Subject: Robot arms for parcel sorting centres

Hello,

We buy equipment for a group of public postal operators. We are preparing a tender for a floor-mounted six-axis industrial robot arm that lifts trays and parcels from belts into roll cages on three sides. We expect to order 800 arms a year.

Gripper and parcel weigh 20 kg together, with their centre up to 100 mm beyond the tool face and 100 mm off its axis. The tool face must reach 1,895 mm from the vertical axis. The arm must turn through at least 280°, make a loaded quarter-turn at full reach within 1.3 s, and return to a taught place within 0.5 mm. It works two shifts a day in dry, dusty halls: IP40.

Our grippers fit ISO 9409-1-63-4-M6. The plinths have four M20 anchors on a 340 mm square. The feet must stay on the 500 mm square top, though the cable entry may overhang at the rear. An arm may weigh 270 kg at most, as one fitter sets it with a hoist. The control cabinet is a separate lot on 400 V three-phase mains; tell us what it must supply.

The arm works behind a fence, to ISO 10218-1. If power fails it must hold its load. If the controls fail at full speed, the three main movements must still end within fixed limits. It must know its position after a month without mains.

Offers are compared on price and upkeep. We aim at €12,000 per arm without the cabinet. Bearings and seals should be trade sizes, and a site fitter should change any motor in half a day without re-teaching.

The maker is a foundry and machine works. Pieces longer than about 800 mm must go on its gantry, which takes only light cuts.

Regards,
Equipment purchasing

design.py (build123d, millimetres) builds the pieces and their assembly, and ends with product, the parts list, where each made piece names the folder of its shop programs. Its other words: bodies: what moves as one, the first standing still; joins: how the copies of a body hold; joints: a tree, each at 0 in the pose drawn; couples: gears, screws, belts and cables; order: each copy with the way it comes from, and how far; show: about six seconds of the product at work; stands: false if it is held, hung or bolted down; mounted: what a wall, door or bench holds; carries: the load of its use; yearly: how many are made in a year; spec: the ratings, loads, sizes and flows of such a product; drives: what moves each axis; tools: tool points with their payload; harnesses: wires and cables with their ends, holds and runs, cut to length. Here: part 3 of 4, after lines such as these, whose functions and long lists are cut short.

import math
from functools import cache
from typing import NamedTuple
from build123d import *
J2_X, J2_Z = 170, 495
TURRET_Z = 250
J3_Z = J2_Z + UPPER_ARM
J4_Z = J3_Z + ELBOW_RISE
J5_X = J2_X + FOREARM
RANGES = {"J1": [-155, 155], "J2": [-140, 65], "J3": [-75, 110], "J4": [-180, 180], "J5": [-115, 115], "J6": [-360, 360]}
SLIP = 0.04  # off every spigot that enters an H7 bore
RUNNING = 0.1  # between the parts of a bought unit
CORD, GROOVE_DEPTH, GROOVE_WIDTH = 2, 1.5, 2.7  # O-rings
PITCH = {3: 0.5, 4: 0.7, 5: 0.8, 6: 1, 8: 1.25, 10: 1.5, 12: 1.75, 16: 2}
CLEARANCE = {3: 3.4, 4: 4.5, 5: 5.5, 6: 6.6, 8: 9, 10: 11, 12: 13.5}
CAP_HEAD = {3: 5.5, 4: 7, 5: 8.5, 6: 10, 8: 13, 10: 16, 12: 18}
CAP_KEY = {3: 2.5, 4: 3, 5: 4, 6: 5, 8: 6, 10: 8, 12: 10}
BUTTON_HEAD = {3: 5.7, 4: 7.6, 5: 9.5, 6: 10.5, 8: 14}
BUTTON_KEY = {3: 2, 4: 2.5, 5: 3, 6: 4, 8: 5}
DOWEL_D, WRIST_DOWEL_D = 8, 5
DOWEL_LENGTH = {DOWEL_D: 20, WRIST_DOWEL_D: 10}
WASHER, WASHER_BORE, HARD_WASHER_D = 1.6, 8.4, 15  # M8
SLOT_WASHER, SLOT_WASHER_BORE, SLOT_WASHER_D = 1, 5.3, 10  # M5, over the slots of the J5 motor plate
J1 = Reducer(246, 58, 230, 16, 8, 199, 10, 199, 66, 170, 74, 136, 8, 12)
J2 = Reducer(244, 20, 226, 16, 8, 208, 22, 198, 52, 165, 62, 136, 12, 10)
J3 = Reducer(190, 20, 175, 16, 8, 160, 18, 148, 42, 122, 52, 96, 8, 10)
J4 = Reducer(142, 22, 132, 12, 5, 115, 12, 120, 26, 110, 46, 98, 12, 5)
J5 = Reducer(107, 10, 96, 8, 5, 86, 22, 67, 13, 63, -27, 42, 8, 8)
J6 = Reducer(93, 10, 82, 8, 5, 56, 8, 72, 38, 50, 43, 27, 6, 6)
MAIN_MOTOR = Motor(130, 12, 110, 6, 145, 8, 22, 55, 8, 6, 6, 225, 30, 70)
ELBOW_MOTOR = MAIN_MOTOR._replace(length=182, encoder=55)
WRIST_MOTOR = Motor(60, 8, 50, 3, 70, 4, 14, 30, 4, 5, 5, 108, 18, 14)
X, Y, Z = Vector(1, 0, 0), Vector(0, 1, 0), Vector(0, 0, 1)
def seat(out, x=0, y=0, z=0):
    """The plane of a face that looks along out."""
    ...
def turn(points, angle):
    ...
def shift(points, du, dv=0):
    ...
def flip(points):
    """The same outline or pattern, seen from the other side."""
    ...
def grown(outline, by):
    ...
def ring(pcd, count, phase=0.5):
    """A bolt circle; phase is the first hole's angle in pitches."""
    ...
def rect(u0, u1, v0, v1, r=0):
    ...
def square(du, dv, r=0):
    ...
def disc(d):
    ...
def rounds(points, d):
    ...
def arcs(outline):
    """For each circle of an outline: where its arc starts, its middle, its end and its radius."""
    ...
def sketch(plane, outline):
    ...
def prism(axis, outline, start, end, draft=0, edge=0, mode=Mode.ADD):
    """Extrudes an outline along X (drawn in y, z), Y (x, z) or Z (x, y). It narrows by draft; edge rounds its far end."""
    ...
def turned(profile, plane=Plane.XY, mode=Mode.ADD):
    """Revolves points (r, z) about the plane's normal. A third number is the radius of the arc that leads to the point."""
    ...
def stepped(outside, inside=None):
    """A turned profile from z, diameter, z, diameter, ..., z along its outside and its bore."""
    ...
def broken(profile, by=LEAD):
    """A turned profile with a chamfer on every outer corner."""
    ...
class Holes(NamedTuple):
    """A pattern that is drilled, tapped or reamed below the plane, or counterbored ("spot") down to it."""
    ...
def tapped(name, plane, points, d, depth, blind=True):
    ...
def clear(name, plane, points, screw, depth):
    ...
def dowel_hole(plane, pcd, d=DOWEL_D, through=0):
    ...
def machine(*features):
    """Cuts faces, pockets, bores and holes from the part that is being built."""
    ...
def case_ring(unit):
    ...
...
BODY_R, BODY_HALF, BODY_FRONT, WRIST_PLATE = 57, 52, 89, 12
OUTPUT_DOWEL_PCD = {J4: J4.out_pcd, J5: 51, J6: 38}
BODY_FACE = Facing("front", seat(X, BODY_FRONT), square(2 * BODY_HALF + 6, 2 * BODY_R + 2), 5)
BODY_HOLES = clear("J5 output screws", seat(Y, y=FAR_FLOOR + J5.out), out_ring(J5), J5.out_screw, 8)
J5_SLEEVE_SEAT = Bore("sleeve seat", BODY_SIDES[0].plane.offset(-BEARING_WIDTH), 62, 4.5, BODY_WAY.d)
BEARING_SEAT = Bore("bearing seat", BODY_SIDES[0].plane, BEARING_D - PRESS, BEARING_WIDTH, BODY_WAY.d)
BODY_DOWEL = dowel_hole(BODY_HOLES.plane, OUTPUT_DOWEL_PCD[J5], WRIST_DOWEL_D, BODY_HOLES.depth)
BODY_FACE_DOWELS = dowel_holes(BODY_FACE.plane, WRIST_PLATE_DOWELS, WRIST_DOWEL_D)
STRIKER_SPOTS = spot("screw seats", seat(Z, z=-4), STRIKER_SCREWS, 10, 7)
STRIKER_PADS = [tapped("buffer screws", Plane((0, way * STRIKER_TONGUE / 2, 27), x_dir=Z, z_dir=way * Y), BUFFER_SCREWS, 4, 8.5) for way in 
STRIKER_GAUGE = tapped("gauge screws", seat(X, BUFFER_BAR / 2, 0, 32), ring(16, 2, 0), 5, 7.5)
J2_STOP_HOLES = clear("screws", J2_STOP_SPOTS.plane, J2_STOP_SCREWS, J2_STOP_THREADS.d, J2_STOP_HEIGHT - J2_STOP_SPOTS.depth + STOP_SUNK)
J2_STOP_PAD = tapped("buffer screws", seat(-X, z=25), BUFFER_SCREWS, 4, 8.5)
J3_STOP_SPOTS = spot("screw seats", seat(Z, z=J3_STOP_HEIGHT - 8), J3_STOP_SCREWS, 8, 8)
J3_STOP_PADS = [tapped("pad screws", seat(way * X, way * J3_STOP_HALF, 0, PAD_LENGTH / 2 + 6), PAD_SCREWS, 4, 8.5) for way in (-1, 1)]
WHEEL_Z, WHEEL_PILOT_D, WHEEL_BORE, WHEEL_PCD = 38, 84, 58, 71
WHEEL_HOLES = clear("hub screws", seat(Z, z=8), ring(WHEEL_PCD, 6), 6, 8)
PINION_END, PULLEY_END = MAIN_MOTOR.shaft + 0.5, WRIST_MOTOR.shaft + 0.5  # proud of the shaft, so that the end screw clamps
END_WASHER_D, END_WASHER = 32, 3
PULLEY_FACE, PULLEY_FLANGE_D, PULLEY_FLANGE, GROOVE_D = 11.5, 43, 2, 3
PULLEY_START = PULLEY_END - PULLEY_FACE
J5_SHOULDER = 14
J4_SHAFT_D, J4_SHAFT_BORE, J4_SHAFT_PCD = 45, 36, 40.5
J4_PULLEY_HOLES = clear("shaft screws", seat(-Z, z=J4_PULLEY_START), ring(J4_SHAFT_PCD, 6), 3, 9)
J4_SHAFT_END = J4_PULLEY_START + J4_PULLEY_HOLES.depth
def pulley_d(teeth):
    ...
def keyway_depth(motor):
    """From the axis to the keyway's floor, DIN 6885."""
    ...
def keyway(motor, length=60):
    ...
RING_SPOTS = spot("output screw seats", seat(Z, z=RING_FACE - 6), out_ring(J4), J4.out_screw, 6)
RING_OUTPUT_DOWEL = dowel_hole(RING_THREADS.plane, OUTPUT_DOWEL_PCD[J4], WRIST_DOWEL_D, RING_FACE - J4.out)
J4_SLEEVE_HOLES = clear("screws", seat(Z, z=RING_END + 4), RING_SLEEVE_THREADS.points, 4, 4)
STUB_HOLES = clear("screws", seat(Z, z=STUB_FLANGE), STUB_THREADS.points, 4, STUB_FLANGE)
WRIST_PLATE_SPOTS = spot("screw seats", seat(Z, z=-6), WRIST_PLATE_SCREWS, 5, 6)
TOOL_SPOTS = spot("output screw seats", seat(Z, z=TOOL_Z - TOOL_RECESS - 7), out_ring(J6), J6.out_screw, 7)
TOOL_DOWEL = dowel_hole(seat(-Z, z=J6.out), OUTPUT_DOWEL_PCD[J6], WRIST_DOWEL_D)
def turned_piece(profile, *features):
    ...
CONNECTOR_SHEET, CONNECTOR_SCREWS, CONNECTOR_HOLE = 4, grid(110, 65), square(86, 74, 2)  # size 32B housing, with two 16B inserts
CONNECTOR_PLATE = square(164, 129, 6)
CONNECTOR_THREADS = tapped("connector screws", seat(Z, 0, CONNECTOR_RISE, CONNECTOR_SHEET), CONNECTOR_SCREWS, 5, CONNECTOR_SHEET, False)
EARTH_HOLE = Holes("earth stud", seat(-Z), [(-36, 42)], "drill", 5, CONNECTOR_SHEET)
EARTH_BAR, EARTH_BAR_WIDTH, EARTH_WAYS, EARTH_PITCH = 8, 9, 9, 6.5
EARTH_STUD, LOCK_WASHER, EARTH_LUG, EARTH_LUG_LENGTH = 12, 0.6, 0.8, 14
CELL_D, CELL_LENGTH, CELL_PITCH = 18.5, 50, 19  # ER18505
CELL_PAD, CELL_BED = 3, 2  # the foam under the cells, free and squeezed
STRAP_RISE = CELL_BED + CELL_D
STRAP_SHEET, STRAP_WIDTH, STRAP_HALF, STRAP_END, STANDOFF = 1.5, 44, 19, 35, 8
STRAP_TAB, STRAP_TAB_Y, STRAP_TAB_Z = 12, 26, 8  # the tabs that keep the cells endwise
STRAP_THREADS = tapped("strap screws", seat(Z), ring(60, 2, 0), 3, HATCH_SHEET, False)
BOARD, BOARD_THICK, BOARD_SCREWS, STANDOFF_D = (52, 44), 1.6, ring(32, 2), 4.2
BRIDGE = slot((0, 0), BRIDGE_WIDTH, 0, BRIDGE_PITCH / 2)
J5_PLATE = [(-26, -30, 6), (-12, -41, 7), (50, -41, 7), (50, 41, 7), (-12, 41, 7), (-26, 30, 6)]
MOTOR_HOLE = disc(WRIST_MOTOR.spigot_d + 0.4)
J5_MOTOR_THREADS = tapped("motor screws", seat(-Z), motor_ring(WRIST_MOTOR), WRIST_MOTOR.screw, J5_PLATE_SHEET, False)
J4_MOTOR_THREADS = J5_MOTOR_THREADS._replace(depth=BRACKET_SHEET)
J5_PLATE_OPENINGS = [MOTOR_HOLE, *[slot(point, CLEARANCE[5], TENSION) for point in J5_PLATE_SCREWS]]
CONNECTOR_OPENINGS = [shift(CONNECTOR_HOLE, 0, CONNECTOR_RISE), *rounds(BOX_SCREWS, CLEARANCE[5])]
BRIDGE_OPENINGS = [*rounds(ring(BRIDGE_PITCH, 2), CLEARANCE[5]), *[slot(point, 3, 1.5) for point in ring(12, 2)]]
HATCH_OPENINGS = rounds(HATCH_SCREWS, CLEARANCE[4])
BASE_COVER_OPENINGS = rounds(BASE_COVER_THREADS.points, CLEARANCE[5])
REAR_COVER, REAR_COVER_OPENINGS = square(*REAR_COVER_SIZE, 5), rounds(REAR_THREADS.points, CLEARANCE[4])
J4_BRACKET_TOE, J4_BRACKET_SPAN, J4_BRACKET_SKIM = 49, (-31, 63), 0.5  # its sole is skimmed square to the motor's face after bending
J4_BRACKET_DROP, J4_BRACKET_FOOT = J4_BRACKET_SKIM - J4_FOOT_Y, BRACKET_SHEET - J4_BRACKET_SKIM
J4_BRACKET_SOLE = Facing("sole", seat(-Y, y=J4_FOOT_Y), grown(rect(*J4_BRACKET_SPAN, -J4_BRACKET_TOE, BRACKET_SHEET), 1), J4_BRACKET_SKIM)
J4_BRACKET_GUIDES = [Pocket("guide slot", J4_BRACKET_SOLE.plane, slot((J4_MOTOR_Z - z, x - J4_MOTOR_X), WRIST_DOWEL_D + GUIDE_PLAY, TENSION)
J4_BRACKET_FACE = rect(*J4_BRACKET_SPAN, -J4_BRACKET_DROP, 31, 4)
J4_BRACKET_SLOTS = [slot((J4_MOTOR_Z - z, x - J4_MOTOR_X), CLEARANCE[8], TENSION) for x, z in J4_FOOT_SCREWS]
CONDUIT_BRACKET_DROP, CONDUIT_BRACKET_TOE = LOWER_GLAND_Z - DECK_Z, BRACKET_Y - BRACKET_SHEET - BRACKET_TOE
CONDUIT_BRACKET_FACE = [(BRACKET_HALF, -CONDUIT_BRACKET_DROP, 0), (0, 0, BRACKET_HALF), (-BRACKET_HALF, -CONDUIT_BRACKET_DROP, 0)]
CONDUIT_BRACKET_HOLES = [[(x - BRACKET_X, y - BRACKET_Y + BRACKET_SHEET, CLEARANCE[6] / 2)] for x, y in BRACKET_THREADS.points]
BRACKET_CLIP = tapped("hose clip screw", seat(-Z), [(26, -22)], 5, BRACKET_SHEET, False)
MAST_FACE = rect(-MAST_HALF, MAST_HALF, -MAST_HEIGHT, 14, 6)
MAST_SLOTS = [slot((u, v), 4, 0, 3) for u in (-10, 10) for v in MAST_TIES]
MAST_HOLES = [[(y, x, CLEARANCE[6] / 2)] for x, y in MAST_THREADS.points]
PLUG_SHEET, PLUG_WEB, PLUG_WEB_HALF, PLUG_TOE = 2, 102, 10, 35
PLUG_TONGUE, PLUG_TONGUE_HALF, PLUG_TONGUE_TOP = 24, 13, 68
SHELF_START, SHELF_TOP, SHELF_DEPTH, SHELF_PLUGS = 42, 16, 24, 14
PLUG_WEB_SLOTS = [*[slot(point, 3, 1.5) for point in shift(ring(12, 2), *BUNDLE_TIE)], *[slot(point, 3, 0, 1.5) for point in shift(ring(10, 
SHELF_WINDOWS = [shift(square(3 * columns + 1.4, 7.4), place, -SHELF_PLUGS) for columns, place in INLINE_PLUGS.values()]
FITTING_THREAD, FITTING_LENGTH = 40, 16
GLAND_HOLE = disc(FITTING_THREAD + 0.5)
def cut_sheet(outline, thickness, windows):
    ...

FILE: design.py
def leaning(drop, angle):
    """A turn about the centre of an angle's bend."""
    centre = Pos(0, 2 * BRACKET_SHEET - drop, -BRACKET_SHEET)
    return centre * Rot(angle, 0, 0) * centre.inverse()


def angle_bracket(face, holes, drop, toe, foot_holes, *features, lean=0):
    t = BRACKET_SHEET
    tip = shift(turn([(-2 * t, t - toe, 0), (-t, t - toe, 0)], -lean), 2 * t - drop, -t)
    left, right = min(u - r for u, _, r in face), max(u + r for u, _, r in face)
    with BuildPart() as bracket:
        cut_sheet(face, t, holes)
        prism(Z, rect(left, right, -drop, 2 * t - drop), 0, t, mode=Mode.SUBTRACT)
        prism(X, [*tip, (2 * t - drop, -t, -t), (3 * t - drop, 0, 0), (3 * t - drop, t, 0), (2 * t - drop, -t, 2 * t)], left, right)
        for outline in foot_holes:
            extrude(leaning(drop, -lean) * sketch(Plane.XZ.offset(drop), outline), t + 1, both=True, mode=Mode.SUBTRACT)
        machine(*features)
    return bracket.part


def make_conduit_bracket():
    return angle_bracket(CONDUIT_BRACKET_FACE, [GLAND_HOLE], CONDUIT_BRACKET_DROP, CONDUIT_BRACKET_TOE, CONDUIT_BRACKET_HOLES, BRACKET_CLIP)


def make_cable_mast():
    return angle_bracket(MAST_FACE, MAST_SLOTS, MAST_HEIGHT, MAST_TOE, MAST_HOLES, lean=MAST_LEAN)


def make_j4_motor_bracket():
    return angle_bracket(J4_BRACKET_FACE, [MOTOR_HOLE], J4_BRACKET_DROP, J4_BRACKET_TOE, J4_BRACKET_SLOTS, J4_MOTOR_THREADS, J4_BRACKET_SOLE, *J4_BRACKET_GUIDES)


def plug_web(start, top):
    """The web's outline; it is cut off at start toward the foot, and at top toward the shelf."""
    left, right, half = PLUG_TONGUE - PLUG_TONGUE_HALF, PLUG_TONGUE + PLUG_TONGUE_HALF, PLUG_WEB_HALF
    return [(start, -half, 0), (PLUG_WEB - 3, 3 - half, 3), (PLUG_WEB, top, 0), (SHELF_START, top, 0), (SHELF_START - 2, half, -2), (right + 2, half, -2),
            (right - 4, PLUG_TONGUE_TOP - 4, 4), (left + 4, PLUG_TONGUE_TOP - 4, 4), (left - 3, half + 3, -3), (start, half, 0)]


def make_plug_bracket():
    t = PLUG_SHEET
    bend = SHELF_TOP - 2 * t
    with BuildPart() as bracket:
        cut_sheet(plug_web(2 * t, bend), t, PLUG_WEB_SLOTS)
        prism(Y, [(3 * t, 0, 0), (3 * t, t, 0), (2 * t, 2 * t, -t), (t, PLUG_TOE, 0), (0, PLUG_TOE, 0), (2 * t, 2 * t, 2 * t)], -PLUG_WEB_HALF, PLUG_WEB_HALF)
        prism(X, [(bend - t, t, 0), (bend - t, 0, 0), (bend, -t, -t), (SHELF_TOP - t, -SHELF_DEPTH, 0), (SHELF_TOP, -SHELF_DEPTH, 0), (bend, -t, 2 * t)], SHELF_START, PLUG_WEB)
        for window in SHELF_WINDOWS:
            prism(Y, window, bend, SHELF_TOP, mode=Mode.SUBTRACT)
        machine(clear("screws", seat(X, t), turn(PLUG_BRACKET_SCREWS, 90), 5, t))
    return bracket.part


def make_j5_motor_plate():
    with BuildPart() as plate:
        cut_sheet(J5_PLATE, J5_PLATE_SHEET, J5_PLATE_OPENINGS)
        machine(J5_MOTOR_THREADS)
    return plate.part


def make_cable_bridge():
    with BuildPart() as bridge:
        cut_sheet(BRIDGE, BRIDGE_SHEET, BRIDGE_OPENINGS)
    return bridge.part


def make_base_cover():
    with BuildPart() as cover:
        cut_sheet(disc(BASE_COVER_D), BASE_COVER_SHEET, BASE_COVER_OPENINGS)
    return cover.part


def make_rear_cover():
    with BuildPart() as cover:
        cut_sheet(REAR_COVER, REAR_COVER_SHEET, REAR_COVER_OPENINGS)
    return cover.part


def make_connector_plate():
    with BuildPart() as plate:
        cut_sheet(CONNECTOR_PLATE, CONNECTOR_SHEET, CONNECTOR_OPENINGS)
        machine(CONNECTOR_THREADS, EARTH_BAR_THREADS, EARTH_HOLE)
    return plate.part


def make_battery_cover():
    with BuildPart() as cover:
        cut_sheet(HATCH, -HATCH_SHEET, HATCH_OPENINGS)
        machine(STRAP_THREADS)
    return cover.part


def make_battery_strap():
    t = STRAP_SHEET
    heel, crown = (STRAP_HALF + 2 * t, 2 * t), (STRAP_HALF - t, STRAP_RISE - t)
    side = [(*crown, -t), (*heel, 2 * t), (STRAP_END, 0, 0), (STRAP_END, t, 0), (*heel, -t), (*crown, 2 * t)]
    with BuildPart() as strap:
        prism(Y, side + flip(turn(side, 180)), -STRAP_WIDTH / 2, STRAP_WIDTH / 2)
        bend = (STRAP_TAB_Y - t, STRAP_RISE - t)
        tab = [(*bend, -t), (STRAP_TAB_Y, STRAP_TAB_Z, 0), (STRAP_TAB_Y + t, STRAP_TAB_Z, 0), (*bend, 2 * t)]
        prism(X, tab + flip(turn(tab, 180)), -STRAP_TAB / 2, STRAP_TAB / 2)
        machine(clear("screws", seat(Z, z=t), STRAP_THREADS.points, 3, t), Holes("standoffs", seat(-Z, z=STRAP_RISE), BOARD_SCREWS, "drill", STANDOFF_D, t))
    return strap.part


def make_battery_board():
    with BuildPart() as board:
        cut_sheet(square(*BOARD), BOARD_THICK, rounds(BOARD_SCREWS, 3.2))
    return board.part


# ---------------------------------------------------------------- Bought reducers: case, output and input, without their teeth
J1_SEAL_D, J1_SEAL = 72, 8
INPUT_D, INPUT_SEAT = 36, 62  # input gears of J2 and J3
WAVE_SEAT = 34  # J6 wave generator


def groove_z(unit):
    return -min(unit.spigot / 2, 6)


def case_holes(unit):
    return clear("case screws", seat(Z, z=unit.flange), case_ring(unit), unit.screw, unit.flange)


def output_threads(unit):
    return tapped("output screws", seat(Z if unit.out > 0 else -Z, z=unit.out), out_ring(unit), unit.out_screw, 2 * unit.out_screw, False)


def reducer_case(unit, bore, sealed=True):
    spigot_d, middle = unit.spigot_d - SLIP, groove_z(unit)
    groove = [middle - GROOVE_WIDTH / 2, unit.spigot_d - 2 * GROOVE_DEPTH, middle + GROOVE_WIDTH / 2, spigot_d] * sealed
    outside = [-unit.spigot, spigot_d, *groove, 0, unit.flange_d, unit.flange, unit.nose_d, unit.nose]
    return turned_piece(broken(stepped(outside, [-unit.spigot, *bore, unit.nose])), case_holes(unit))


def raceway(unit, start, end, play=0):
    d = unit.out_d - SLIP + play
    return [d, start - play / 2, d + 8, end + play / 2, d]


def cycloidal_case(unit):
    return reducer_case(unit, raceway(unit, 4, unit.nose - 10, RUNNING))

def cycloidal_carrier(unit, bore, cranks):
    rear, threads = 2 - unit.spigot, output_threads(unit)
    profile = stepped([rear, *raceway(unit, 4, unit.nose - 10), unit.out], [rear, *bore, unit.out])
    ways = Holes("crank bores", threads.plane, ring(2 * cranks, 3, 0.25), "drill", 8, unit.out - rear)
    return turned_piece(broken(profile), threads, dowel_hole(threads.plane, unit.out_pcd), ways)


def wrist_output(unit, profile):
    threads = output_threads(unit)
    return turned_piece(broken(profile), threads, dowel_hole(threads.plane, OUTPUT_DOWEL_PCD[unit], WRIST_DOWEL_D))


J1_HUB_THREADS = tapped("wheel screws", seat(-Z, z=-WHEEL_Z), WHEEL_HOLES.points, 6, 15, False)
J4_SHAFT_THREADS = tapped("pulley screws", seat(-Z, z=J4_SHAFT_END), J4_PULLEY_HOLES.points, 3, 8, False)


def make_j1_input():
    return turned_piece(broken(stepped([-WHEEL_Z, WHEEL_PILOT_D - SLIP, 12], [-WHEEL_Z, WHEEL_BORE, 12])), J1_HUB_THREADS)


def input_gear(length):
    with BuildPart() as gear:
        turned(broken(stepped([MAIN_MOTOR.shoulder, INPUT_D, INPUT_SEAT, 22, length], [MAIN_MOTOR.shoulder, MAIN_MOTOR.shaft_d, PINION_END, CLEARANCE[6], INPUT_SEAT, 12, length])))
        keyway(MAIN_MOTOR, PINION_END)
    return gear.part


def make_j4_output():
    return wrist_output(J4, stepped([8, *raceway(J4, 12, 20), J4.out], [8, 82 + RUNNING, 30, J4_SHAFT_D + RUNNING, J4.out]))


def make_j4_input():
    shaft = J4_SHAFT_D - SLIP
    return turned_piece(broken(stepped([J4_SHAFT_END, shaft, -4, 54, 14, 82, 30 - RUNNING, shaft, J4.out - 3], [J4_SHAFT_END, J4_SHAFT_BORE, J4.out - 3])), J4_SHAFT_THREADS)


def make_j5_output():
    return wrist_output(J5, stepped([J5.out, *raceway(J5, -18, -10), 5], [J5.out, 0, -8, 60, 5]))


def make_j5_input():
    with BuildPart() as shaft:
        turned(broken(stepped([-4, 60 - RUNNING, 7 - RUNNING, 20, J5_SHOULDER, WRIST_MOTOR.shaft_d - SLIP, WRIST_MOTOR.shaft])))
        keyed_end(WRIST_MOTOR, J5_SHOULDER)
    return shaft.part


def make_j6_output():
    return wrist_output(J6, stepped([1, *raceway(J6, 26, 34), J6.out], [1, 47, 28, 0, J6.out]))


def make_j6_input():
    start = WRIST_MOTOR.shoulder
    with BuildPart() as cam:
        turned(broken(stepped([start, 26, 14, 47 - RUNNING, 22, 26, WAVE_SEAT], [start, WRIST_MOTOR.shaft_d, PULLEY_END, CLEARANCE[5], WAVE_SEAT])))
        keyway(WRIST_MOTOR, PULLEY_END)
    return cam.part


# ---------------------------------------------------------------- Bought servo motors: stator housing, rotor, brake and encoder
class Socket(NamedTuple):
    """A round socket on a large motor, and its angled plug."""

    thread: float
    face: float
    from_rear: float
    plug_d: float
    outlet: float


POWER, FEEDBACK = Socket(23, 72, 108, 32, 36), Socket(17, 60, 30, 28, 30)
SOCKET_LENGTH, ELBOW_HEIGHT = 12, 28
TERMINALS_X, TERMINALS_Z = 36, -85
TERMINALS = {"motor": (-10, 2), "encoder": (5, 5)}  # place and columns of the two Micro-Fit sockets of a wrist motor


def end_thread(motor):
    return tapped("end screw", seat(Z, z=motor.shaft), [(0, 0)], motor.end_screw, 16, False)


def keyed_end(motor, shoulder):
    prism(X, [(0, shoulder + 2 + motor.key / 2, (motor.key - SLIP) / 2), (0, motor.shaft - 2 - motor.key / 2, (motor.key - SLIP) / 2)], 4, keyway_depth(motor) - 0.3)
    machine(end_thread(motor))


def socket_plane(motor, socket):
    return seat(X, socket.face, 0, socket.from_rear - motor.length)


def socket_thread(motor, socket):
    plane = socket_plane(motor, socket)
    return [{"male": True, "d": socket.thread, "pitch": 1, "from": list(plane.origin), "to": list(plane.offset(SOCKET_LENGTH).origin)}]


def round_socket(motor, socket):
    plane = socket_plane(motor, socket)
    extrude(sketch(plane, square(socket.plug_d + 2, socket.plug_d + 2, 4)), -12)
    turned(broken(stepped([0, socket.thread, SOCKET_LENGTH])), plane)


def motor_holes(motor):
    return clear("flange screws", seat(-Z, z=-motor.flange), motor_ring(motor), motor.screw, motor.flange)


def motor_stator(motor):
    rear, journal, large = motor.encoder - motor.length, motor.shaft_d + 6 + RUNNING, motor is not WRIST_MOTOR
    with BuildPart() as stator:
        prism(Z, square(motor.size, motor.size, motor.size / 7), 0, -motor.flange)
        prism(Z, [(*corner, 4) for corner in ring((motor.size - 10) / math.cos(math.pi / 8), 8)], -motor.flange, rear)
        turned(broken(stepped([-2, motor.spigot_d - SLIP, motor.spigot])))
        if large:
            for angle in (0, 90):
                prism(Z, turn(square(motor.size - 1, motor.size / 2, 3), angle), -motor.flange, rear)
            round_socket(motor, POWER)
        else:
            prism(X, shift(square(33, 14, 2), 0, TERMINALS_Z), 20, TERMINALS_X)
            for place, columns in TERMINALS.values():
                prism(X, shift(square(3 * columns + 1.4, 7.4), place, TERMINALS_Z), TERMINALS_X - 6.5, TERMINALS_X, mode=Mode.SUBTRACT)
        turned(stepped([rear, 0.8 * motor.size, rear + motor.brake, journal, rear + motor.brake + 6, motor.size / 2 + 1, -motor.flange, journal, motor.spigot]), mode=Mode.SUBTRACT)
        machine(motor_holes(motor))
    return stator.part


def motor_rotor(motor):
    rear, journal = motor.encoder - motor.length, motor.shaft_d + 6
    with BuildPart() as rotor:
        turned(broken(stepped([rear - 8, 9, rear + 1, journal, rear + motor.brake + 6 + RUNNING, motor.size / 2, -motor.flange - RUNNING, journal, motor.shoulder, motor.shaft_d - SLIP, motor.shaft])))
        keyed_end(motor, motor.shoulder)
    return rotor.part


def motor_brake(motor):
    rear = motor.encoder - motor.length
    return turned_piece(broken(stepped([rear, 0.8 * motor.size, rear + motor.brake], [rear, motor.shaft_d + 7, rear + motor.brake])))


def motor_encoder(motor):
    rear, r = motor.encoder - motor.length, motor.size / 2 - 3
    with BuildPart() as encoder:
        turned([(0, -motor.length), (0.8 * r, -motor.length), (r, rear), (5, rear), (5, rear - 9), (0, rear - 9)])
        fillet(encoder.edges().filter_by(GeomType.CIRCLE).sort_by(Axis.Z)[0], motor.size / 16)
        if motor is not WRIST_MOTOR:
            round_socket(motor, FEEDBACK)
    return encoder.part


def angled_plug(socket):
    """On its socket's plane; the cable leaves toward +x."""
    r = socket.plug_d / 2
    with BuildPart() as plug:
        turned([(socket.thread / 2, 2), (r, 2), (r, 16), (r - 2, 18), (r - 2, ELBOW_HEIGHT + r - 8), (r - 8, ELBOW_HEIGHT + r - 2, -6), (0, ELBOW_HEIGHT + r - 2), (0, SOCKET_LENGTH), (socket.thread / 2, SOCKET_LENGTH)])
        turned(broken(stepped([0, socket.plug_d - 10, socket.outlet - 14, socket.plug_d - 6, socket.outlet])), seat(X, z=ELBOW_HEIGHT))
    return plug.part


# ---------------------------------------------------------------- Other bought parts
INSERT_BACK, INSERT_LENGTH, INSERT_PITCH = 12, 84, 34  # size 16B
LOCK_NUT = 4
CLIP_BORE, CLIP_WALL, CLIP_WIDTH, CLIP_REACH = 6.3, 1.2, 10, 10


def toothed_belt(teeth, centres):
    """Round the motor's pulley on the origin and the driven one on +x; teeth are drawn on the free spans."""
    wheels = [(centres, 0, pulley_d(teeth) / 2), (0, 0, pulley_d(MOTOR_TEETH) / 2)]
    start = PULLEY_START + (PULLEY_FACE - BELT_WIDTH) / 2
    a, b = Vector(arcs(wheels)[1][0]), Vector(arcs(wheels)[0][2])
    span = [tuple(a + (b - a).normalized() * BELT_PITCH * k)[:2] for k in range(3, int(centres / BELT_PITCH) - 2)]
    with BuildPart() as belt:
        with BuildSketch(Plane.XY.offset(start)):
            add(sketch(Plane.XY, grown(wheels, BELT_BACK)))
            add(sketch(Plane.XY, wheels), mode=Mode.SUBTRACT)
            with Locations(*span, *flip(span)):
                Circle(GROOVE_D / 2)
        extrude(amount=BELT_WIDTH)
    return belt.part


def make_conduit_gland():
    outside = [0, GLAND_D, GLAND_FLANGE, GLAND_NUT, 16, GLAND_NUT - 4, GLAND_LENGTH - 9, GLAND_NUT, GLAND_LENGTH]
    return turned_piece(broken(stepped(outside, [0, CONDUIT_D, GLAND_LENGTH])), clear("screws", seat(-Z), GLAND_THREADS.points, 4, GLAND_FLANGE))


def make_conduit_fitting():
    return turned_piece(broken(stepped([-11, FITTING_THREAD, 0, CONDUIT_D + 6, FITTING_LENGTH], [-11, CONDUIT_BORE + 4, 2, CONDUIT_D, FITTING_LENGTH])))


def make_connector_housing():
    with BuildPart() as housing:
        cut_sheet(square(124, 90, 6), 4, rounds(CONNECTOR_SCREWS, CLEARANCE[5]))
        prism(Z, square(94, 82, 6), 4, 30)
        for side in (0, 180):
            prism(Y, [(turn([(30, 0)], side)[0][0], 18, 3)], -44, 44)
        prism(Z, square(INSERT_LENGTH, 2 * INSERT_PITCH), 0, 30, mode=Mode.SUBTRACT)
    return housing.part


def make_connector_latch():
    with BuildPart() as latch:
        prism(Y, [(30, 18, 8), (72, 32, 5), (28, 36, 5)], -43, 43)
        prism(Z, rect(0, 68, -41.5, 41.5), 0, 50, mode=Mode.SUBTRACT)
        prism(Y, [(30, 18, 3)], -43, 43, mode=Mode.SUBTRACT)
    return latch.part


def make_connector_insert():
    with BuildPart() as insert:
        prism(Z, square(INSERT_LENGTH, INSERT_PITCH, 2), -INSERT_BACK, 26)
        with Locations((0, 0, 26)), GridLocations(6, 6, 10, 4):
            Hole(1.2, 8)
    return insert.part


def bearing_rings(bore, d, width):
    land, track = (bore + d) / 2 - 1, (bore + d) / 2 + 2
    inner, outer = ([0, land + play, (width - play) / 2 - 1, track + play, (width + play) / 2 + 1, land + play, width] for play in (0, RUNNING))
    return [turned_piece(broken(stepped(outside, inside), 0.3)) for outside, inside in ((inner, [0, bore, width]), ([0, d, width], outer))]


def make_cable_clip():
    r = CLIP_BORE / 2 + CLIP_WALL
    with BuildPart() as clip:
        cut_sheet(rect(-CLIP_WIDTH / 2, CLIP_WIDTH / 2, -CLIP_WIDTH / 2, CLIP_REACH), 2 * CLIP_WALL, [disc(CLEARANCE[4])])
        prism(X, [(CLIP_REACH, r, r)], -CLIP_WIDTH / 2, CLIP_WIDTH / 2)
        prism(X, [(CLIP_REACH, r, CLIP_BORE / 2)], -CLIP_WIDTH / 2, CLIP_WIDTH / 2, mode=Mode.SUBTRACT)
    return clip.part


def make_lip_seal():
    lip, rim = SLEEVE_D / 2 - 0.3, J1_SEAL_D / 2
    return turned_piece([(lip + 1, 0), (rim, 0), (rim, J1_SEAL), (rim - 2, J1_SEAL), (rim - 2, 2), (lip + 3, 2), (lip + 3, 7), (lip + 1, 7), (lip, 5.5)])


def o_ring(seat_d):
    with BuildPart() as seal:
        Torus(seat_d / 2 - GROOVE_DEPTH + CORD / 2, CORD / 2)
    return seal.part


def key_socket(top, across, depth):
    with BuildSketch(Plane.XY.offset(top)) as hexagon:
        RegularPolygon(across / 2, 6, major_radius=False)
    extrude(hexagon.sketch, -depth, mode=Mode.SUBTRACT)


@cache
def screw(head, d, length):
    tip = min(0.12 * d, 0.6)
    shank = [(0, -length), (d / 2 - tip, -length), (d / 2, tip - length), (d / 2, 0)]
    with BuildPart() as part:
        if head == "Button":
            r, top = BUTTON_HEAD[d] / 2, 0.55 * d
            turned([*shank, (r, 0), (r, 0.15 * top), (0.62 * BUTTON_KEY[d], top, -1.2 * r), (0, top)])
            key_socket(top, BUTTON_KEY[d], 0.6 * top)
        else:
            r = CAP_HEAD[d] / 2
            turned([*shank, (r, 0), (r, 0.9 * d), (0.9 * r, d), (0, d)])
            key_socket(d, CAP_KEY[d], 0.55 * d)
    return part.part


def make_cell_pad():
    with BuildPart() as pad:
        prism(Z, square(36, 40), 0, CELL_PAD)
    return pad.part


def make_earth_lug():
    with BuildPart() as lug:
        cut_sheet([(0, 0, 5), (6 - EARTH_LUG_LENGTH, 0, 2)], EARTH_LUG, [disc(5.3)])
        prism(X, [(0, 2.1, 2)], -EARTH_LUG_LENGTH, 6 - EARTH_LUG_LENGTH)
    return lug.part


def make_earth_nut():
    with BuildPart() as nut:
        with BuildSketch():
            RegularPolygon(4, 6, major_radius=False)
        extrude(amount=4.7)
        turned(broken(stepped([0, 9.2, 4.7], [0, 0, 4.7])), mode=Mode.INTERSECT)
        Hole(EARTH_HOLE.d / 2)
    return nut.part


def make_earth_bar():
    ways = [(EARTH_PITCH * (k - (EARTH_WAYS - 1) / 2), 0) for k in range(EARTH_WAYS)]
    with BuildPart() as bar:
        cut_sheet(square(EARTH_BAR_PITCH + 10, EARTH_BAR_WIDTH), EARTH_BAR, rounds(EARTH_BAR_THREADS.points, CLEARANCE[4]))
        for u, _ in ways:
            prism(Y, [(u, EARTH_BAR / 2, 2)], -EARTH_BAR_WIDTH, EARTH_BAR_WIDTH, mode=Mode.SUBTRACT)
            prism(Z, [(u, 0, 2.5)], EARTH_BAR, EARTH_BAR + 4.5)
        prism(Z, square(EARTH_BAR_PITCH, 0.8), EARTH_BAR + 3.5, EARTH_BAR + 4.5, mode=Mode.SUBTRACT)
    return bar.part


def make_grease_plug():
    with BuildPart() as plug:
        turned(broken(stepped([-PLUG_LENGTH, PLUG_THREAD, 0, 15, 3])))
        key_socket(3, 5, 5)
    return plug.part


def dowel(d):
    return turned_piece(broken(stepped([0, d, DOWEL_LENGTH[d]]), min(0.1 * d, 0.6)))


# ---------------------------------------------------------------- Where everything stands
def frame(origin, z_dir, x_dir):
    return Plane(origin, x_dir=x_dir, z_dir=z_dir).location


def up(z):
    return Pos(0, 0, z)


OVER = Rot(180, 0, 0)
AT_BASE, AT_POST, AT_TURRET = Pos(), up(POST_Z), up(TURRET_Z)
AT_ARM, AT_ELBOW, AT_WRIST = Pos(J2_X, 0, J2_Z), Pos(J2_X, 0, J3_Z), Pos(J5_X, 0, J4_Z)
AT_J1 = AT_TURRET * TURRET_SOLE.plane.location
AT_J2 = AT_TURRET * CHEEK_FACE.plane.location
AT_J3 = AT_ELBOW * ELBOW_FACE.plane.location
AT_J4 = AT_ELBOW * J4_FACE.plane.location
AT_J5 = AT_WRIST * J5_SEAT.plane.location
AT_J6 = AT_WRIST * BODY_FACE.plane.location * up(WRIST_PLATE)
AT_M1 = AT_TURRET * frame(MOTOR_DECK.plane.origin, -Z, -X)
AT_M2 = AT_ARM * frame((0, 0, 0), -Y, -Z)
AT_M3 = AT_ELBOW * frame((0, J3_MOTOR_Y, 0), -Y, X) * Rot(0, 0, J3_MOTOR_TURN)
AT_M4 = AT_ELBOW * frame((J4_MOTOR_X, 0, J4_MOTOR_Z), X, Y)
AT_M5 = AT_WRIST * J5_WINDOW.plane.location
AT_M6 = AT_WRIST * frame((BODY_FRONT, 0, 0), X, -Y)
AT_WHEEL, AT_WHEEL_BEARING = AT_TURRET * up(WHEEL_Z), AT_TURRET * up(WHEEL_BEARING_Z)
AT_SLEEVE = AT_TURRET * Pos(SLEEVE_SEAT.plane.origin)
AT_STRIKER = AT_TURRET * STRIKER_SEAT.plane.location
AT_J2_STOPS = [AT_J2 * Rot(0, 0, angle) * Pos(side * (J2_BUFFER - J2_STROKE), J2_STOP_R) * Rot(0, 0, 90 - 90 * side) for angle, side in J2_STOPS]
AT_J3_STOP = AT_ARM * J3_STOP_FACE.plane.location
AT_PADS = {"J1": [AT_STRIKER * pad.plane.location for pad in STRIKER_PADS],
           "J2": [stop * J2_STOP_PAD.plane.location for stop in AT_J2_STOPS],
           "J3": [AT_J3_STOP * pad.plane.location for pad in J3_STOP_PADS]}
AT_BRACKET = AT_TURRET * frame((BRACKET_X, BRACKET_Y - BRACKET_SHEET, LOWER_GLAND_Z), Y, -X)
AT_FITTING, AT_GLAND = AT_BRACKET * OVER, AT_ELBOW * GLAND_FACE.plane.location
AT_CLAMPS = [AT_ARM * Pos(0, CLAMP_Y, z) for z in CLAMP_ZS]
AT_BRIDGES = [BASE_BRIDGE_THREADS.plane.location, AT_ELBOW * ELBOW_BRIDGE_THREADS.plane.location, AT_WRIST * FOREARM_BRIDGE_THREADS.plane.location]
AT_BASE_COVER, AT_LID = BASE_COVER_THREADS.plane.location, AT_ELBOW * Pos(0, ELBOW_FAR)
AT_GASKETS = [AT_WRIST * face.plane.location for face in FORK_FACES]
AT_REAR_COVER = AT_ELBOW * REAR_FACE.plane.location
AT_MAST = AT_TURRET * frame((MAST_X, MAST_Y, MAST_Z + MAST_HEIGHT), X, Y) * leaning(MAST_HEIGHT, MAST_LEAN)
AT_PLUG_BRACKET = AT_ELBOW * frame(PLUG_BRACKET_AT, X, Y)
AT_J5_SLEEVE = AT_WRIST * J5_SLEEVE_SEAT.plane.location
AT_STUB = AT_WRIST * STUB_SEAT.plane.location
AT_BEARING = AT_WRIST * BEARING_SEAT.plane.location * up(-BEARING_WIDTH)
AT_PLATE = frame(BOX_THREADS.plane.origin, -X, -Y)
AT_CONNECTOR = AT_PLATE * CONNECTOR_THREADS.plane.location
AT_INSERTS = [AT_CONNECTOR * Pos(0, side * INSERT_PITCH / 2) for side in (-1, 1)]
AT_HATCH = frame(HATCH_HOLE.plane.origin, Y, -X)
AT_CELLS = [AT_HATCH * Pos(side * CELL_PITCH / 2, -CELL_LENGTH / 2, CELL_BED + CELL_D / 2) * Rot(-90, 0, 0) for side in (-1, 1)]
AT_BOARD = AT_HATCH * up(STRAP_RISE + STANDOFF)
LARGE_MOTORS = [(AT_M1, MAIN_MOTOR), (AT_M2, MAIN_MOTOR), (AT_M3, ELBOW_MOTOR)]
AT_POWER_PLUGS = [at * socket_plane(motor, POWER).location * Rot(0, 0, way) for (at, motor), way in zip(LARGE_MOTORS, (225, 120, 0))]
AT_FEEDBACK_PLUGS = [at * socket_plane(motor, FEEDBACK).location * Rot(0, 0, way) for (at, motor), way in zip(LARGE_MOTORS, (235, 135, 0))]


def on(link, holes, lift=0):
    return [link * place for place in holes.places(lift)]


def dowels(*patterns):
    return [at for link, holes in patterns for at in on(link, holes, -DOWEL_LENGTH[holes.d] / 2)]


def in_groove(link, groove):
    return link * groove.plane.location * up(-GROOVE_DEPTH / 2)


AT_CARRIER_DOWELS = [link * pocket.plane.location * up(-DOWEL_LENGTH[DOWEL_D] / 2) for link, pocket in zip((AT_BASE, AT_ARM, AT_ARM), (BASE_DOWEL, *HUB_DOWELS))]
AT_DOWELS = AT_CARRIER_DOWELS + dowels((AT_WRIST, ROOT_DOWEL), (AT_BASE, POST_PAD_DOWEL))
AT_WRIST_DOWELS = dowels((AT_J4 * up(J4.out - RING_FACE), RING_OUTPUT_DOWEL), (AT_WRIST, BODY_DOWEL), (AT_J6, TOOL_DOWEL), (AT_WRIST, BODY_FACE_DOWELS),
                         (AT_ELBOW, J4_FOOT_DOWELS))
AT_MOTOR_SEALS = [in_groove(AT_TURRET, J1_MOTOR_SEAL), in_groove(AT_TURRET, J2_MOTOR_SEAL), in_groove(AT_ELBOW, J3_MOTOR_SEAL)]
AT_LARGE_SEALS, AT_SMALL_SEALS = [[in_groove(AT_BASE, base), in_groove(AT_ARM, hub)] for base, hub in zip(BASE_SEALS, HUB_SEALS)]
AT_EARTH, AT_ARM_EARTH = on(AT_PLATE, EARTH_HOLE)[0], on(AT_ARM, ARM_EARTH)[0] * Rot(0, 0, 90)
AT_EARTH_BAR = AT_BASE * EARTH_BAR_THREADS.plane.location
AT_CLIP = on(AT_WRIST, LOOP_CLIP_THREAD)[0]
AT_GREASE_PLUGS = [on(link, port[-1])[0] for link, port in ((AT_TURRET, J1_INLET), (AT_BASE, J1_OUTLET), (AT_TURRET, J2_INLET), (AT_ARM, J2_OUTLET), (AT_ELBOW, J3_INLET), (AT_ARM, J3_OUTLET))]
AT_ROOT_WASHERS, AT_J5_WASHERS = on(AT_WRIST, ROOT_SPOTS), [at * OVER for at in on(AT_WRIST, BODY_HOLES, -BODY_HOLES.depth)]

# Each set of screws: the body that it belongs to, head, thread, length and the seats of its heads
SCREWS = {
    "stop post": ("base", "Black cap", 12, 40, on(AT_POST, POST_SPOTS)),
    "base bridge": ("base", "Button", 5, 10, on(AT_BASE, BASE_BRIDGE_THREADS, BRIDGE_SHEET)),
    "J1 carrier": ("base", "Black cap", 12, 40, on(AT_BASE, BASE_SPOTS)),
    "base cover": ("base", "Button", 5, 8, on(AT_BASE, BASE_COVER_THREADS, BASE_COVER_SHEET)),
    "connector plate": ("base", "Cap", 5, 12, on(AT_BASE, BOX_THREADS, CONNECTOR_SHEET)),
    "connector": ("base", "Cap", 5, 10, on(AT_PLATE, CONNECTOR_THREADS, 4)),
    "earth bar": ("base", "Cap", 4, 16, on(AT_BASE, EARTH_BAR_THREADS, EARTH_BAR)),
    "battery cover": ("base", "Button", 4, 10, [at for threads in HATCH_THREADS for at in on(AT_BASE, threads, HATCH_SHEET)]),
    "strap": ("base", "Button", 3, 5, on(AT_HATCH, STRAP_THREADS, STRAP_SHEET)),
    "board": ("base", "Button", 3, 5, [AT_BOARD * Pos(*point, BOARD_THICK) for point in BOARD_SCREWS]),
    "J1 sleeve": ("turret", "Button", 4, 12, on(AT_TURRET, SLEEVE_THREADS, SLEEVE_FLANGE)),
    "wheel": ("J1 input", "Cap", 6, 20, on(AT_WHEEL, WHEEL_HOLES)),
    "J1 case": ("turret", "Cap", 8, 70, on(AT_J1, case_holes(J1))),
    "striker": ("turret", "Black cap", 10, 25, on(AT_STRIKER, STRIKER_SPOTS)),
    "striker gauge": ("turret", "Button", 5, 6, on(AT_STRIKER, STRIKER_GAUGE)),
    "pinion": ("J1 rotor", "Button", 6, 16, [AT_M1 * up(PINION_END + END_WASHER)]),
    "J1 motor": ("turret", "Cap", 8, 25, on(AT_M1, motor_holes(MAIN_MOTOR))),
    "J2 case": ("turret", "Black cap", 8, 35, on(AT_J2, case_holes(J2))),
    "J2 input": ("J2 rotor", "Cap", 6, 20, [AT_M2 * up(INPUT_SEAT)]),
    "J2 motor": ("turret", "Cap", 8, 25, on(AT_M2, motor_holes(MAIN_MOTOR))),
    "J2 stops": ("turret", "Cap", 12, 70, [at for stop in AT_J2_STOPS for at in on(stop, J2_STOP_HOLES)]),
    **{f"{joint} pads": (body, "Button", 4, 10, [pad * Pos(*point, PAD_FLOOR) for pad in AT_PADS[joint] for point in points])
       for joint, body, points in (("J1", "turret", BUFFER_SCREWS), ("J2", "turret", BUFFER_SCREWS), ("J3", "upper arm", PAD_SCREWS))},
    "conduit bracket": ("turret", "Cap", 6, 12, on(AT_TURRET, BRACKET_THREADS, BRACKET_SHEET)),
    "bracket clip": ("turret", "Button", 5, 6, on(AT_BRACKET, BRACKET_CLIP)),
    "cable mast": ("turret", "Cap", 6, 12, on(AT_TURRET, MAST_THREADS, BRACKET_SHEET)),
    "J2 carrier": ("upper arm", "Black cap", 10, 35, on(AT_ARM, HUB_SPOTS[0])),
    "J3 carrier": ("upper arm", "Black cap", 10, 35, on(AT_ARM, HUB_SPOTS[1])),
    "lower clamp": ("upper arm", "Button", 8, 35, on(AT_ARM, CLAMP_SPOTS[0])),
    "upper clamp": ("upper arm", "Button", 8, 25, on(AT_ARM, CLAMP_SPOTS[1])),
    "rims": ("upper arm", "Button", 5, 6, [at for rim in RIM_SPOTS for at in on(AT_ARM, rim)]),
    "arm earth": ("upper arm", "Button", 5, 10, [AT_ARM_EARTH * up(LOCK_WASHER + EARTH_LUG)]),
    "J3 stop": ("upper arm", "Cap", 8, 55, on(AT_J3_STOP, J3_STOP_SPOTS)),

    "J3 case": ("elbow", "Black cap", 8, 35, on(AT_J3, case_holes(J3))),
    "J3 input": ("J3 rotor", "Cap", 6, 20, [AT_M3 * up(INPUT_SEAT)]),
    "J3 motor": ("elbow", "Cap", 8, 25, on(AT_M3, motor_holes(ELBOW_MOTOR))),
    "gland": ("elbow", "Button", 4, 12, on(AT_ELBOW, GLAND_THREADS, GLAND_FLANGE)),
    "elbow bridge": ("elbow", "Button", 5, 10, on(AT_ELBOW, ELBOW_BRIDGE_THREADS, BRIDGE_SHEET)),
    "plug bracket": ("elbow", "Button", 5, 10, on(AT_ELBOW, PLUG_BRACKET_THREADS, PLUG_SHEET)),
    "J4 motor": ("elbow", "Cap", 4, 12, on(AT_M4, motor_holes(WRIST_MOTOR))),
    "J4 motor pulley": ("J4 rotor", "Button", 5, 10, [AT_M4 * up(PULLEY_END + PULLEY_FLANGE)]),
    "J4 bracket": ("elbow", "Cap", 8, 16, on(AT_ELBOW, J4_FOOT_THREADS, J4_BRACKET_FOOT + WASHER)),
    "J4 pulley": ("J4 input", "Cap", 3, 16, on(AT_J4, J4_PULLEY_HOLES)),
    "J4 case": ("elbow", "Cap", 5, 35, on(AT_J4, case_holes(J4))),
    "elbow cover": ("elbow", "Black cap", 4, 12, on(AT_ELBOW, LID_THREADS, LID_FLANGE)),
    "rear cover": ("elbow", "Black cap", 4, 12, on(AT_ELBOW, REAR_THREADS, REAR_COVER_SHEET)),
    "sight hole": ("elbow", "Button", 6, 8, on(AT_ELBOW, SIGHT_THREAD)),
    "output ring": ("forearm", "Cap", 5, 16, on(AT_J4, RING_SPOTS)),
    "J4 sleeve": ("forearm", "Button", 4, 10, on(AT_J4, J4_SLEEVE_HOLES)),
    "forearm": ("forearm", "Black cap", 8, 30, [at * up(WASHER) for at in AT_ROOT_WASHERS]),
    "J5 case": ("forearm", "Cap", 5, 20, on(AT_J5, case_holes(J5))),
    "J5 output": ("wrist", "Cap", 8, 20, [at * up(WASHER) for at in AT_J5_WASHERS]),
    "stub axle": ("forearm", "Button", 4, 12, on(AT_STUB, STUB_HOLES)),
    "J5 pulley": ("J5 input", "Button", 5, 10, [AT_J5 * up(PULLEY_END + PULLEY_FLANGE)]),
    "J5 motor": ("forearm", "Cap", 4, 12, on(AT_M5, motor_holes(WRIST_MOTOR))),
    "J5 motor pulley": ("J5 rotor", "Button", 5, 10, [AT_M5 * up(PULLEY_END + PULLEY_FLANGE)]),
    "J5 plate": ("forearm", "Cap", 5, 16, on(AT_WRIST, J5_PLATE_THREADS, J5_PLATE_SHEET + SLOT_WASHER)),
    "forearm bridge": ("forearm", "Button", 5, 10, on(AT_WRIST, FOREARM_BRIDGE_THREADS, BRIDGE_SHEET)),
    "cable clip": ("forearm", "Button", 4, 10, on(AT_WRIST, LOOP_CLIP_THREAD, 2 * CLIP_WALL)),
    "wrist covers": ("forearm", "Black cap", 4, 12, [at for threads in FORK_THREADS for at in on(AT_WRIST, threads, GASKET_BED + COVER_SEAT)]),
    "J6 input": ("J6 rotor", "Button", 5, 10, [AT_M6 * up(WAVE_SEAT)]),
    "J6 motor": ("wrist", "Cap", 4, 16, on(AT_M6, motor_holes(WRIST_MOTOR))),
    "J6 case": ("wrist", "Cap", 5, 20, on(AT_J6, case_holes(J6))),
    "wrist plate": ("wrist", "Black cap", 5, 16, on(AT_J6, WRIST_PLATE_SPOTS)),
    "tool flange": ("flange", "Black cap", 6, 16, on(AT_J6, TOOL_SPOTS)),
}


def screw_name(use):
    return "{} screw M{}x{}".format(*SCREWS[use][1:4])


def screws(*size):
    """Every screw of one size, in its place."""
    return [at * screw(*size) for _, *kind, seats in SCREWS.values() if tuple(kind) == size for at in seats]


def screw_copies(use):
    uses = list(SCREWS)
    before = sum(len(SCREWS[other][4]) for other in uses[:uses.index(use)] if screw_name(other) == screw_name(use))
    return [f"{screw_name(use)}-{before + k + 1}" for k in range(len(SCREWS[use][4]))]


# ---------------------------------------------------------------- Parts list
RED, BLACK, YELLOW = "#d81e1e paint", "#2e2e30 paint", "#c9a227 plastic"
# The A356 castings leave the foundry in temper T6
MADE = {
    "Base": ("cast iron", BLACK), "Stop post": ("ductile iron", BLACK), "Turret": ("ductile iron", RED), "Upper arm": ("ductile iron", RED),
    "Elbow housing": ("aluminium A356", RED), "Elbow cover": ("aluminium A356", BLACK), "Forearm": ("aluminium A356", RED), "Wrist body": ("aluminium A356", RED),
    "Wrist cover": ("ABS", "#2e2e30 plastic"), "Buffer pad": ("TPU", YELLOW), "Wrist gasket": ("rubber NBR", "black rubber"),
    "Striker": ("steel C45", "blackened steel"), "Shoulder stop": ("steel C45", "blackened steel"), "Elbow stop": ("steel C45", "brass"),
    "Conduit clamp": ("aluminium 6061-T6", "aluminium"), "Wrist plate": ("aluminium 6061-T6", BLACK),
    "Centre wheel": ("case-hardening steel 16MnCr5", "steel"), "Pinion": ("case-hardening steel 16MnCr5", "steel"),
    "Motor pulley": ("aluminium 6061-T6", "aluminium"), "J4 pulley": ("aluminium 6061-T6", "aluminium"), "J5 pulley": ("aluminium 6061-T6", "aluminium"),
    "J1 sleeve": ("aluminium 6061-T6", "aluminium"), "J4 sleeve": ("acetal (POM)", "white plastic"), "J5 sleeve": ("aluminium 6061-T6", "aluminium"),
    "Output ring": ("steel C45", "blackened steel"), "Stub axle": ("steel C45", "blackened steel"), "Tool flange": ("steel C45", "blackened steel"),
    "End washer": ("mild steel S235", "zinc steel"), "Pulley flange": ("mild steel S235", "zinc steel"), "Cable bridge": ("mild steel S235", "zinc steel"),
    "J4 motor bracket": ("mild steel S235", "zinc steel"), "J5 motor plate": ("mild steel S235", "zinc steel"), "Conduit bracket": ("mild steel S235", RED),
    "Connector plate": ("mild steel S235", "blackened steel"),
    "Cable mast": ("mild steel S235", "zinc steel"), "Rear cover": ("steel DC01", BLACK), "Battery cover": ("aluminium 5052-H32", "aluminium"), "Battery strap": ("steel DC01", "zinc steel"),
    "Base cover": ("steel DC01", "zinc steel"), "Battery board": ("FR4", "green plastic"),
    "Turret buffer": ("TPU", "black plastic"), "Shoulder buffer": ("TPU", YELLOW), "Grommet": ("acetal (POM)", "black plastic"), "Plug bracket": ("steel DC01", "zinc steel"),
}
MOTOR_PARTS = ("stator", "rotor", "brake", "encoder")


def bought(name, grams, finish="steel", material="steel", threads=()):
    return {"bought": name, "grams": grams, "finish": finish, "material": material, "threads": list(threads)}


def servo(piece, name, motor, grams):
    large = motor is not WRIST_MOTOR
    threads = (socket_thread(motor, POWER) * large, end_thread(motor).threads(), (), socket_thread(motor, FEEDBACK) * large)
    return {f"{piece} {part}": bought(name, mass, finish, threads=tapping) for part, mass, finish, tapping in zip(MOTOR_PARTS, grams, (BLACK, "steel", "steel", BLACK), threads)}


def reducer(joint, name, unit, grams, output="carrier", input_threads=()):
    parts = {"case": (), output: output_threads(unit).threads(), "input": input_threads}
    return {f"{joint} reducer {part}": bought(name, mass, threads=threads) for (part, threads), mass in zip(parts.items(), grams)}


def thread(male, d, pitch, start, end):
    return [{"male": male, "d": d, "pitch": pitch, "from": [0, 0, start], "to": [0, 0, end]}]


CONNECTOR = "heavy-duty bulkhead connector, size 32B, two latches, two 40-pin crimp inserts 16 A 500 V with leading PE"
BEARING, WHEEL_BEARING = "sealed ball bearing 6810-2RS C3 50x65x7", "ball bearing 6819 C3 95x120x13"
BOUGHT = {
    **reducer("J1", "hollow cycloidal reducer, size 100C, 36.75:1, 980 N m", J1, (8500, 9900, 1100), input_threads=J1_HUB_THREADS.threads()),
    **reducer("J2", "cycloidal reducer, size 110E, 121:1, 1078 N m", J2, (7400, 10000, 350)),
    **reducer("J3", "cycloidal reducer, size 40E, 121:1, 412 N m", J3, (4300, 5000, 300)),
    **reducer("J4", "sealed hollow strain wave reducer, size 32, 50:1, 99 N m", J4, (1400, 1100, 640), "output", J4_SHAFT_THREADS.threads()),
    **reducer("J5", "sealed strain wave reducer with input shaft, size 25, 80:1, 82 N m", J5, (900, 400, 250), "output", end_thread(WRIST_MOTOR).threads()),
    **reducer("J6", "strain wave reducer, size 20, 80:1, 44 N m", J6, (620, 240, 120), "output"),
    **servo("Main motor", "AC servo motor 3 kW 400 V 7.5 A, 11.5 N m at 2500 rpm, 3000 rpm at most, with oil-sealed shaft, 24 V brake 16 N m and absolute encoder", MAIN_MOTOR, (7600, 2600, 1300, 500)),
    **servo("Elbow motor", "AC servo motor 1.5 kW 400 V 4 A, 5.7 N m at 2500 rpm, 3000 rpm at most, with oil-sealed shaft, 24 V brake 12 N m and absolute encoder", ELBOW_MOTOR, (5200, 1800, 1300, 450)),
    **servo("Wrist motor", "AC servo motor 400 W 230 V 2.6 A, 1.27 N m at 3000 rpm, 6000 rpm at most, with oil-sealed shaft, 24 V brake 1.6 N m and absolute encoder", WRIST_MOTOR, (900, 380, 220, 80)),
    "Power plug": bought("M23 angled power plug, 5 pins and leading PE", 110, BLACK, "zinc", thread(False, POWER.thread, 1, 2, SOCKET_LENGTH)),
    "Feedback plug": bought("M17 angled signal plug, 8 pins", 70, BLACK, "zinc", thread(False, FEEDBACK.thread, 1, 2, SOCKET_LENGTH)),
    "Connector housing": bought(CONNECTOR, 230, BLACK, "aluminium"),
    "Connector latch": bought(CONNECTOR, 40, BLACK),
    "Connector insert": bought(CONNECTOR, 90, "grey plastic", "PC"),
    "Cell": bought("primary lithium cell ER18505 3.6 V with leads", 30, "blue plastic"),
    "Cell pad": bought("self-adhesive EPDM foam pad 36x40x3", 1, "black rubber", "foam"),
    "Conduit gland": bought("flanged conduit gland M50x1.5", 45, "black plastic", "PA6", thread(True, GLAND_NUT, 1.5, GLAND_FLANGE, 16)),
    "Gland ring": bought("round lock ring M50x1.5", 20, "chrome", "brass", thread(False, GLAND_NUT, 1.5, 0, LOCK_NUT)),
    "Conduit fitting": bought("bulkhead conduit fitting M40x1.5", 20, "black plastic", "PA6", thread(True, FITTING_THREAD, 1.5, 0, -11)),
    "Fitting ring": bought("round lock ring M40x1.5", 16, "chrome", "brass", thread(False, FITTING_THREAD, 1.5, 0, LOCK_NUT)),
    "Cable clip": bought("nylon P-clip for 6.3 mm", 1, "black plastic", "PA6"),
    "Lip seal": bought("shaft seal 55x72x8", 20, "black rubber", "rubber FKM"),
    "J4 belt": bought("toothed belt HTD 325-5M-10", 12, "black rubber", "rubber CR"),
    "J5 belt": bought("toothed belt HTD 460-5M-10", 17, "black rubber", "rubber CR"),
    "Bearing inner ring": bought(BEARING, 20),
    "Bearing outer ring": bought(BEARING, 32),
    "Wheel bearing inner ring": bought(WHEEL_BEARING, 130),
    "Wheel bearing outer ring": bought(WHEEL_BEARING, 170),
    "Grease plug": bought("screw plug M10 with bonded seal", 8, threads=thread(True, PLUG_THREAD, PITCH[PLUG_THREAD], 0, -PLUG_LENGTH)),
    **{name: {"bought": f"ISO2338 {d}x{DOWEL_LENGTH[d]}"} for name, d in (("Dowel", DOWEL_D), ("Wrist dowel", WRIST_DOWEL_D))},
    "Earth bar": bought("brass earth bar, 9 screw terminals 6 mm2", 42, "brass", "brass"),
    "Earth stud": {"bought": f"STUD M5x{EARTH_STUD}"},
    "Earth lock washer": bought("serrated lock washer DIN 6798 A5.3", 0.3, "zinc steel"),
    "Earth lug": bought("ring terminal DIN 46234 5-2.5", 1, "tin", "copper"),
    "Washer": {"bought": "ISO7089 M8"},
    "Slot washer": {"bought": "ISO7089 M5"},
    "Hard washer": bought("small washer ISO 7092 8.4x15x1.6, 300 HV", 1.5, "blackened steel"),
    "Earth nut": {"bought": "ISO4032 M5"},
    "Standoff": {"bought": f"STANDOFF M3x{STANDOFF}"},
    **{f"{name} O-ring": {"bought": f"ORING {unit.spigot_d - 2 * GROOVE_DEPTH:g}x{CORD}", "material": "rubber NBR"}
       for name, unit in (("J1", J1), ("J2", J2), ("J3", J3), ("J6", J6))},
    "Small O-ring": {"bought": f"ORING {SLEEVE_D}x{CORD}", "material": "rubber NBR"},
    **{f"{name} O-ring": {"bought": f"ORING {d - 2 * CORD}x{CORD}", "material": "rubber NBR"}
       for name, d in (("Large carrier", LARGE_SEAL_D), ("Small carrier", SMALL_SEAL_D), ("Motor", MOTOR_SEAL_D))},
    **{screw_name(use): {"bought": f"{'ISO7380' if head == 'Button' else 'ISO4762'} M{d}x{length}", "finish": "blackened steel" if head == "Black cap" else "zinc steel"}
       for use, (_, head, d, length, _) in SCREWS.items()},
}


def copies(piece, *numbers):
    return [f"{piece}-{n}" for n in numbers]


def first(*pieces):
    return [f"{piece}-1" for piece in pieces]


MOTORS = {"J1": ("Main motor", 1), "J2": ("Main motor", 2), "J3": ("Elbow motor", 1), "J4": ("Wrist motor", 1), "J5": ("Wrist motor", 2), "J6": ("Wrist motor", 3)}


def motor_of(joint, parts=MOTOR_PARTS):
    return ["{0} {2}-{1}".format(*MOTORS[joint], part) for part in parts]


ROOT_WASHERS, J5_WASHERS = copies("Hard washer", *range(1, 7)), copies("Hard washer", *range(7, 15))
SLOT_WASHERS = copies("Slot washer", *range(1, len(J5_PLATE_SCREWS) + 1))
GUIDE_DOWELS = copies("Wrist dowel", 6, 7)
FIXED, ROTOR = ("stator", "brake", "encoder"), ("rotor",)
BODIES = {
    "base": [*first("Base", "J1 reducer carrier")],
    "turret": [*first("Turret", "J1 reducer case", "J1 O-ring", "J1 sleeve", "Small O-ring", "Grommet", "Striker", "Conduit bracket", "Conduit fitting", "Fitting ring", "J2 reducer case", "J2 O-ring"),
               "Wheel bearing outer ring-1", *motor_of("J1", FIXED), *motor_of("J2", FIXED), *copies("Grease plug", 1, 3), "Cable mast-1",
               *[copy for piece in ("Shoulder stop", "Turret buffer", "Shoulder buffer", "Motor O-ring", "Power plug", "Feedback plug") for copy in copies(piece, 1, 2)]],
    "upper arm": [*first("Upper arm", "J2 reducer carrier", "J3 reducer carrier", "Elbow stop"), *copies("Conduit clamp", 1, 2), *copies("Buffer pad", 1, 2), *copies("Dowel", 2, 3),
                  *copies("Grease plug", 4, 6), "Large carrier O-ring-2", "Small carrier O-ring-2", "Earth lock washer-2", "Earth lug-2"],
    "elbow": [*first("Elbow housing", "Elbow cover", "J3 reducer case", "J3 O-ring", "J4 motor bracket", "J4 belt", "J4 reducer case"), *motor_of("J3", FIXED), *motor_of("J4", FIXED),
              "Motor O-ring-3", "Power plug-3", "Feedback plug-3", "Conduit gland-1", "Gland ring-1", "Cable bridge-2", "Grease plug-5", "Rear cover-1", *copies("Washer", 1, 2),
              "Plug bracket-1", *GUIDE_DOWELS],
    "forearm": [*first("Forearm", "Output ring", "J4 reducer output", "J4 sleeve", "J5 motor plate", "J5 belt", "J5 reducer case", "Stub axle", "Bearing inner ring"),
                *motor_of("J5", FIXED), *copies("Wrist cover", 1, 2), *copies("Wrist gasket", 1, 2), "Cable bridge-3", "Cable clip-1", "Dowel-4", "Wrist dowel-1", *ROOT_WASHERS, *SLOT_WASHERS],
    "wrist": [*first("Wrist body", "Wrist plate", "J5 reducer output", "Bearing outer ring", "J6 reducer case", "J6 O-ring"), *motor_of("J6", FIXED), "Small O-ring-2",
              "J5 sleeve-1", *copies("Wrist dowel", 2, 4, 5), *J5_WASHERS],
    "flange": [*first("Tool flange", "J6 reducer output"), "Wrist dowel-3"],
    "J1 input": first("J1 reducer input", "Centre wheel", "Wheel bearing inner ring"),
    "J4 input": first("J4 reducer input", "J4 pulley"),
    "J5 input": [*first("J5 reducer input", "J5 pulley"), "Pulley flange-3"],
    "J1 rotor": [*motor_of("J1", ROTOR), *first("Pinion", "End washer")],
    "J2 rotor": [*motor_of("J2", ROTOR), "J2 reducer input-1"],
    "J3 rotor": [*motor_of("J3", ROTOR), "J3 reducer input-1"],
    "J4 rotor": [*motor_of("J4", ROTOR), "Motor pulley-1", "Pulley flange-1"],
    "J5 rotor": [*motor_of("J5", ROTOR), "Motor pulley-2", "Pulley flange-2"],
    "J6 rotor": [*motor_of("J6", ROTOR), "J6 reducer input-1"],
}


# ---------------------------------------------------------------- Joints and drives
def point(at, x=0, y=0, z=0):
    return [round(c, 3) for c in (at * Pos(x, y, z)).position]


def way(at, direction=Z):
    return [round(c, 4) + 0 for c in (at * Pos(direction)).position - at.position]


def hinge(name, parent, moves, at, axis):
    return {"name": name, "type": "hinge", "on": parent, "moves": moves, "at": point(at), "axis": list(axis), **({"range": RANGES[name]} if name in RANGES else {})}


JOINTS = [
    hinge("J1", "base", "turret", AT_J1, Z), hinge("J2", "turret", "upper arm", AT_J2, -Y), hinge("J3", "upper arm", "elbow", AT_J3, -Y),
    hinge("J4", "elbow", "forearm", AT_J4, X), hinge("J5", "forearm", "wrist", AT_WRIST, -Y), hinge("J6", "wrist", "flange", AT_J6, X),
    *[hinge(body, parent, body, at, axis) for body, parent, at, axis in (
        ("J1 input", "turret", AT_J1, Z), ("J1 rotor", "turret", AT_M1, Z), ("J2 rotor", "turret", AT_M2, -Y), ("J3 rotor", "elbow", AT_M3, -Y), ("J4 input", "elbow", AT_J4, X),
        ("J4 rotor", "elbow", AT_M4, X), ("J5 input", "forearm", AT_J5, -Y), ("J5 rotor", "forearm", AT_M5, -Y), ("J6 rotor", "wrist", AT_M6, X))],
]
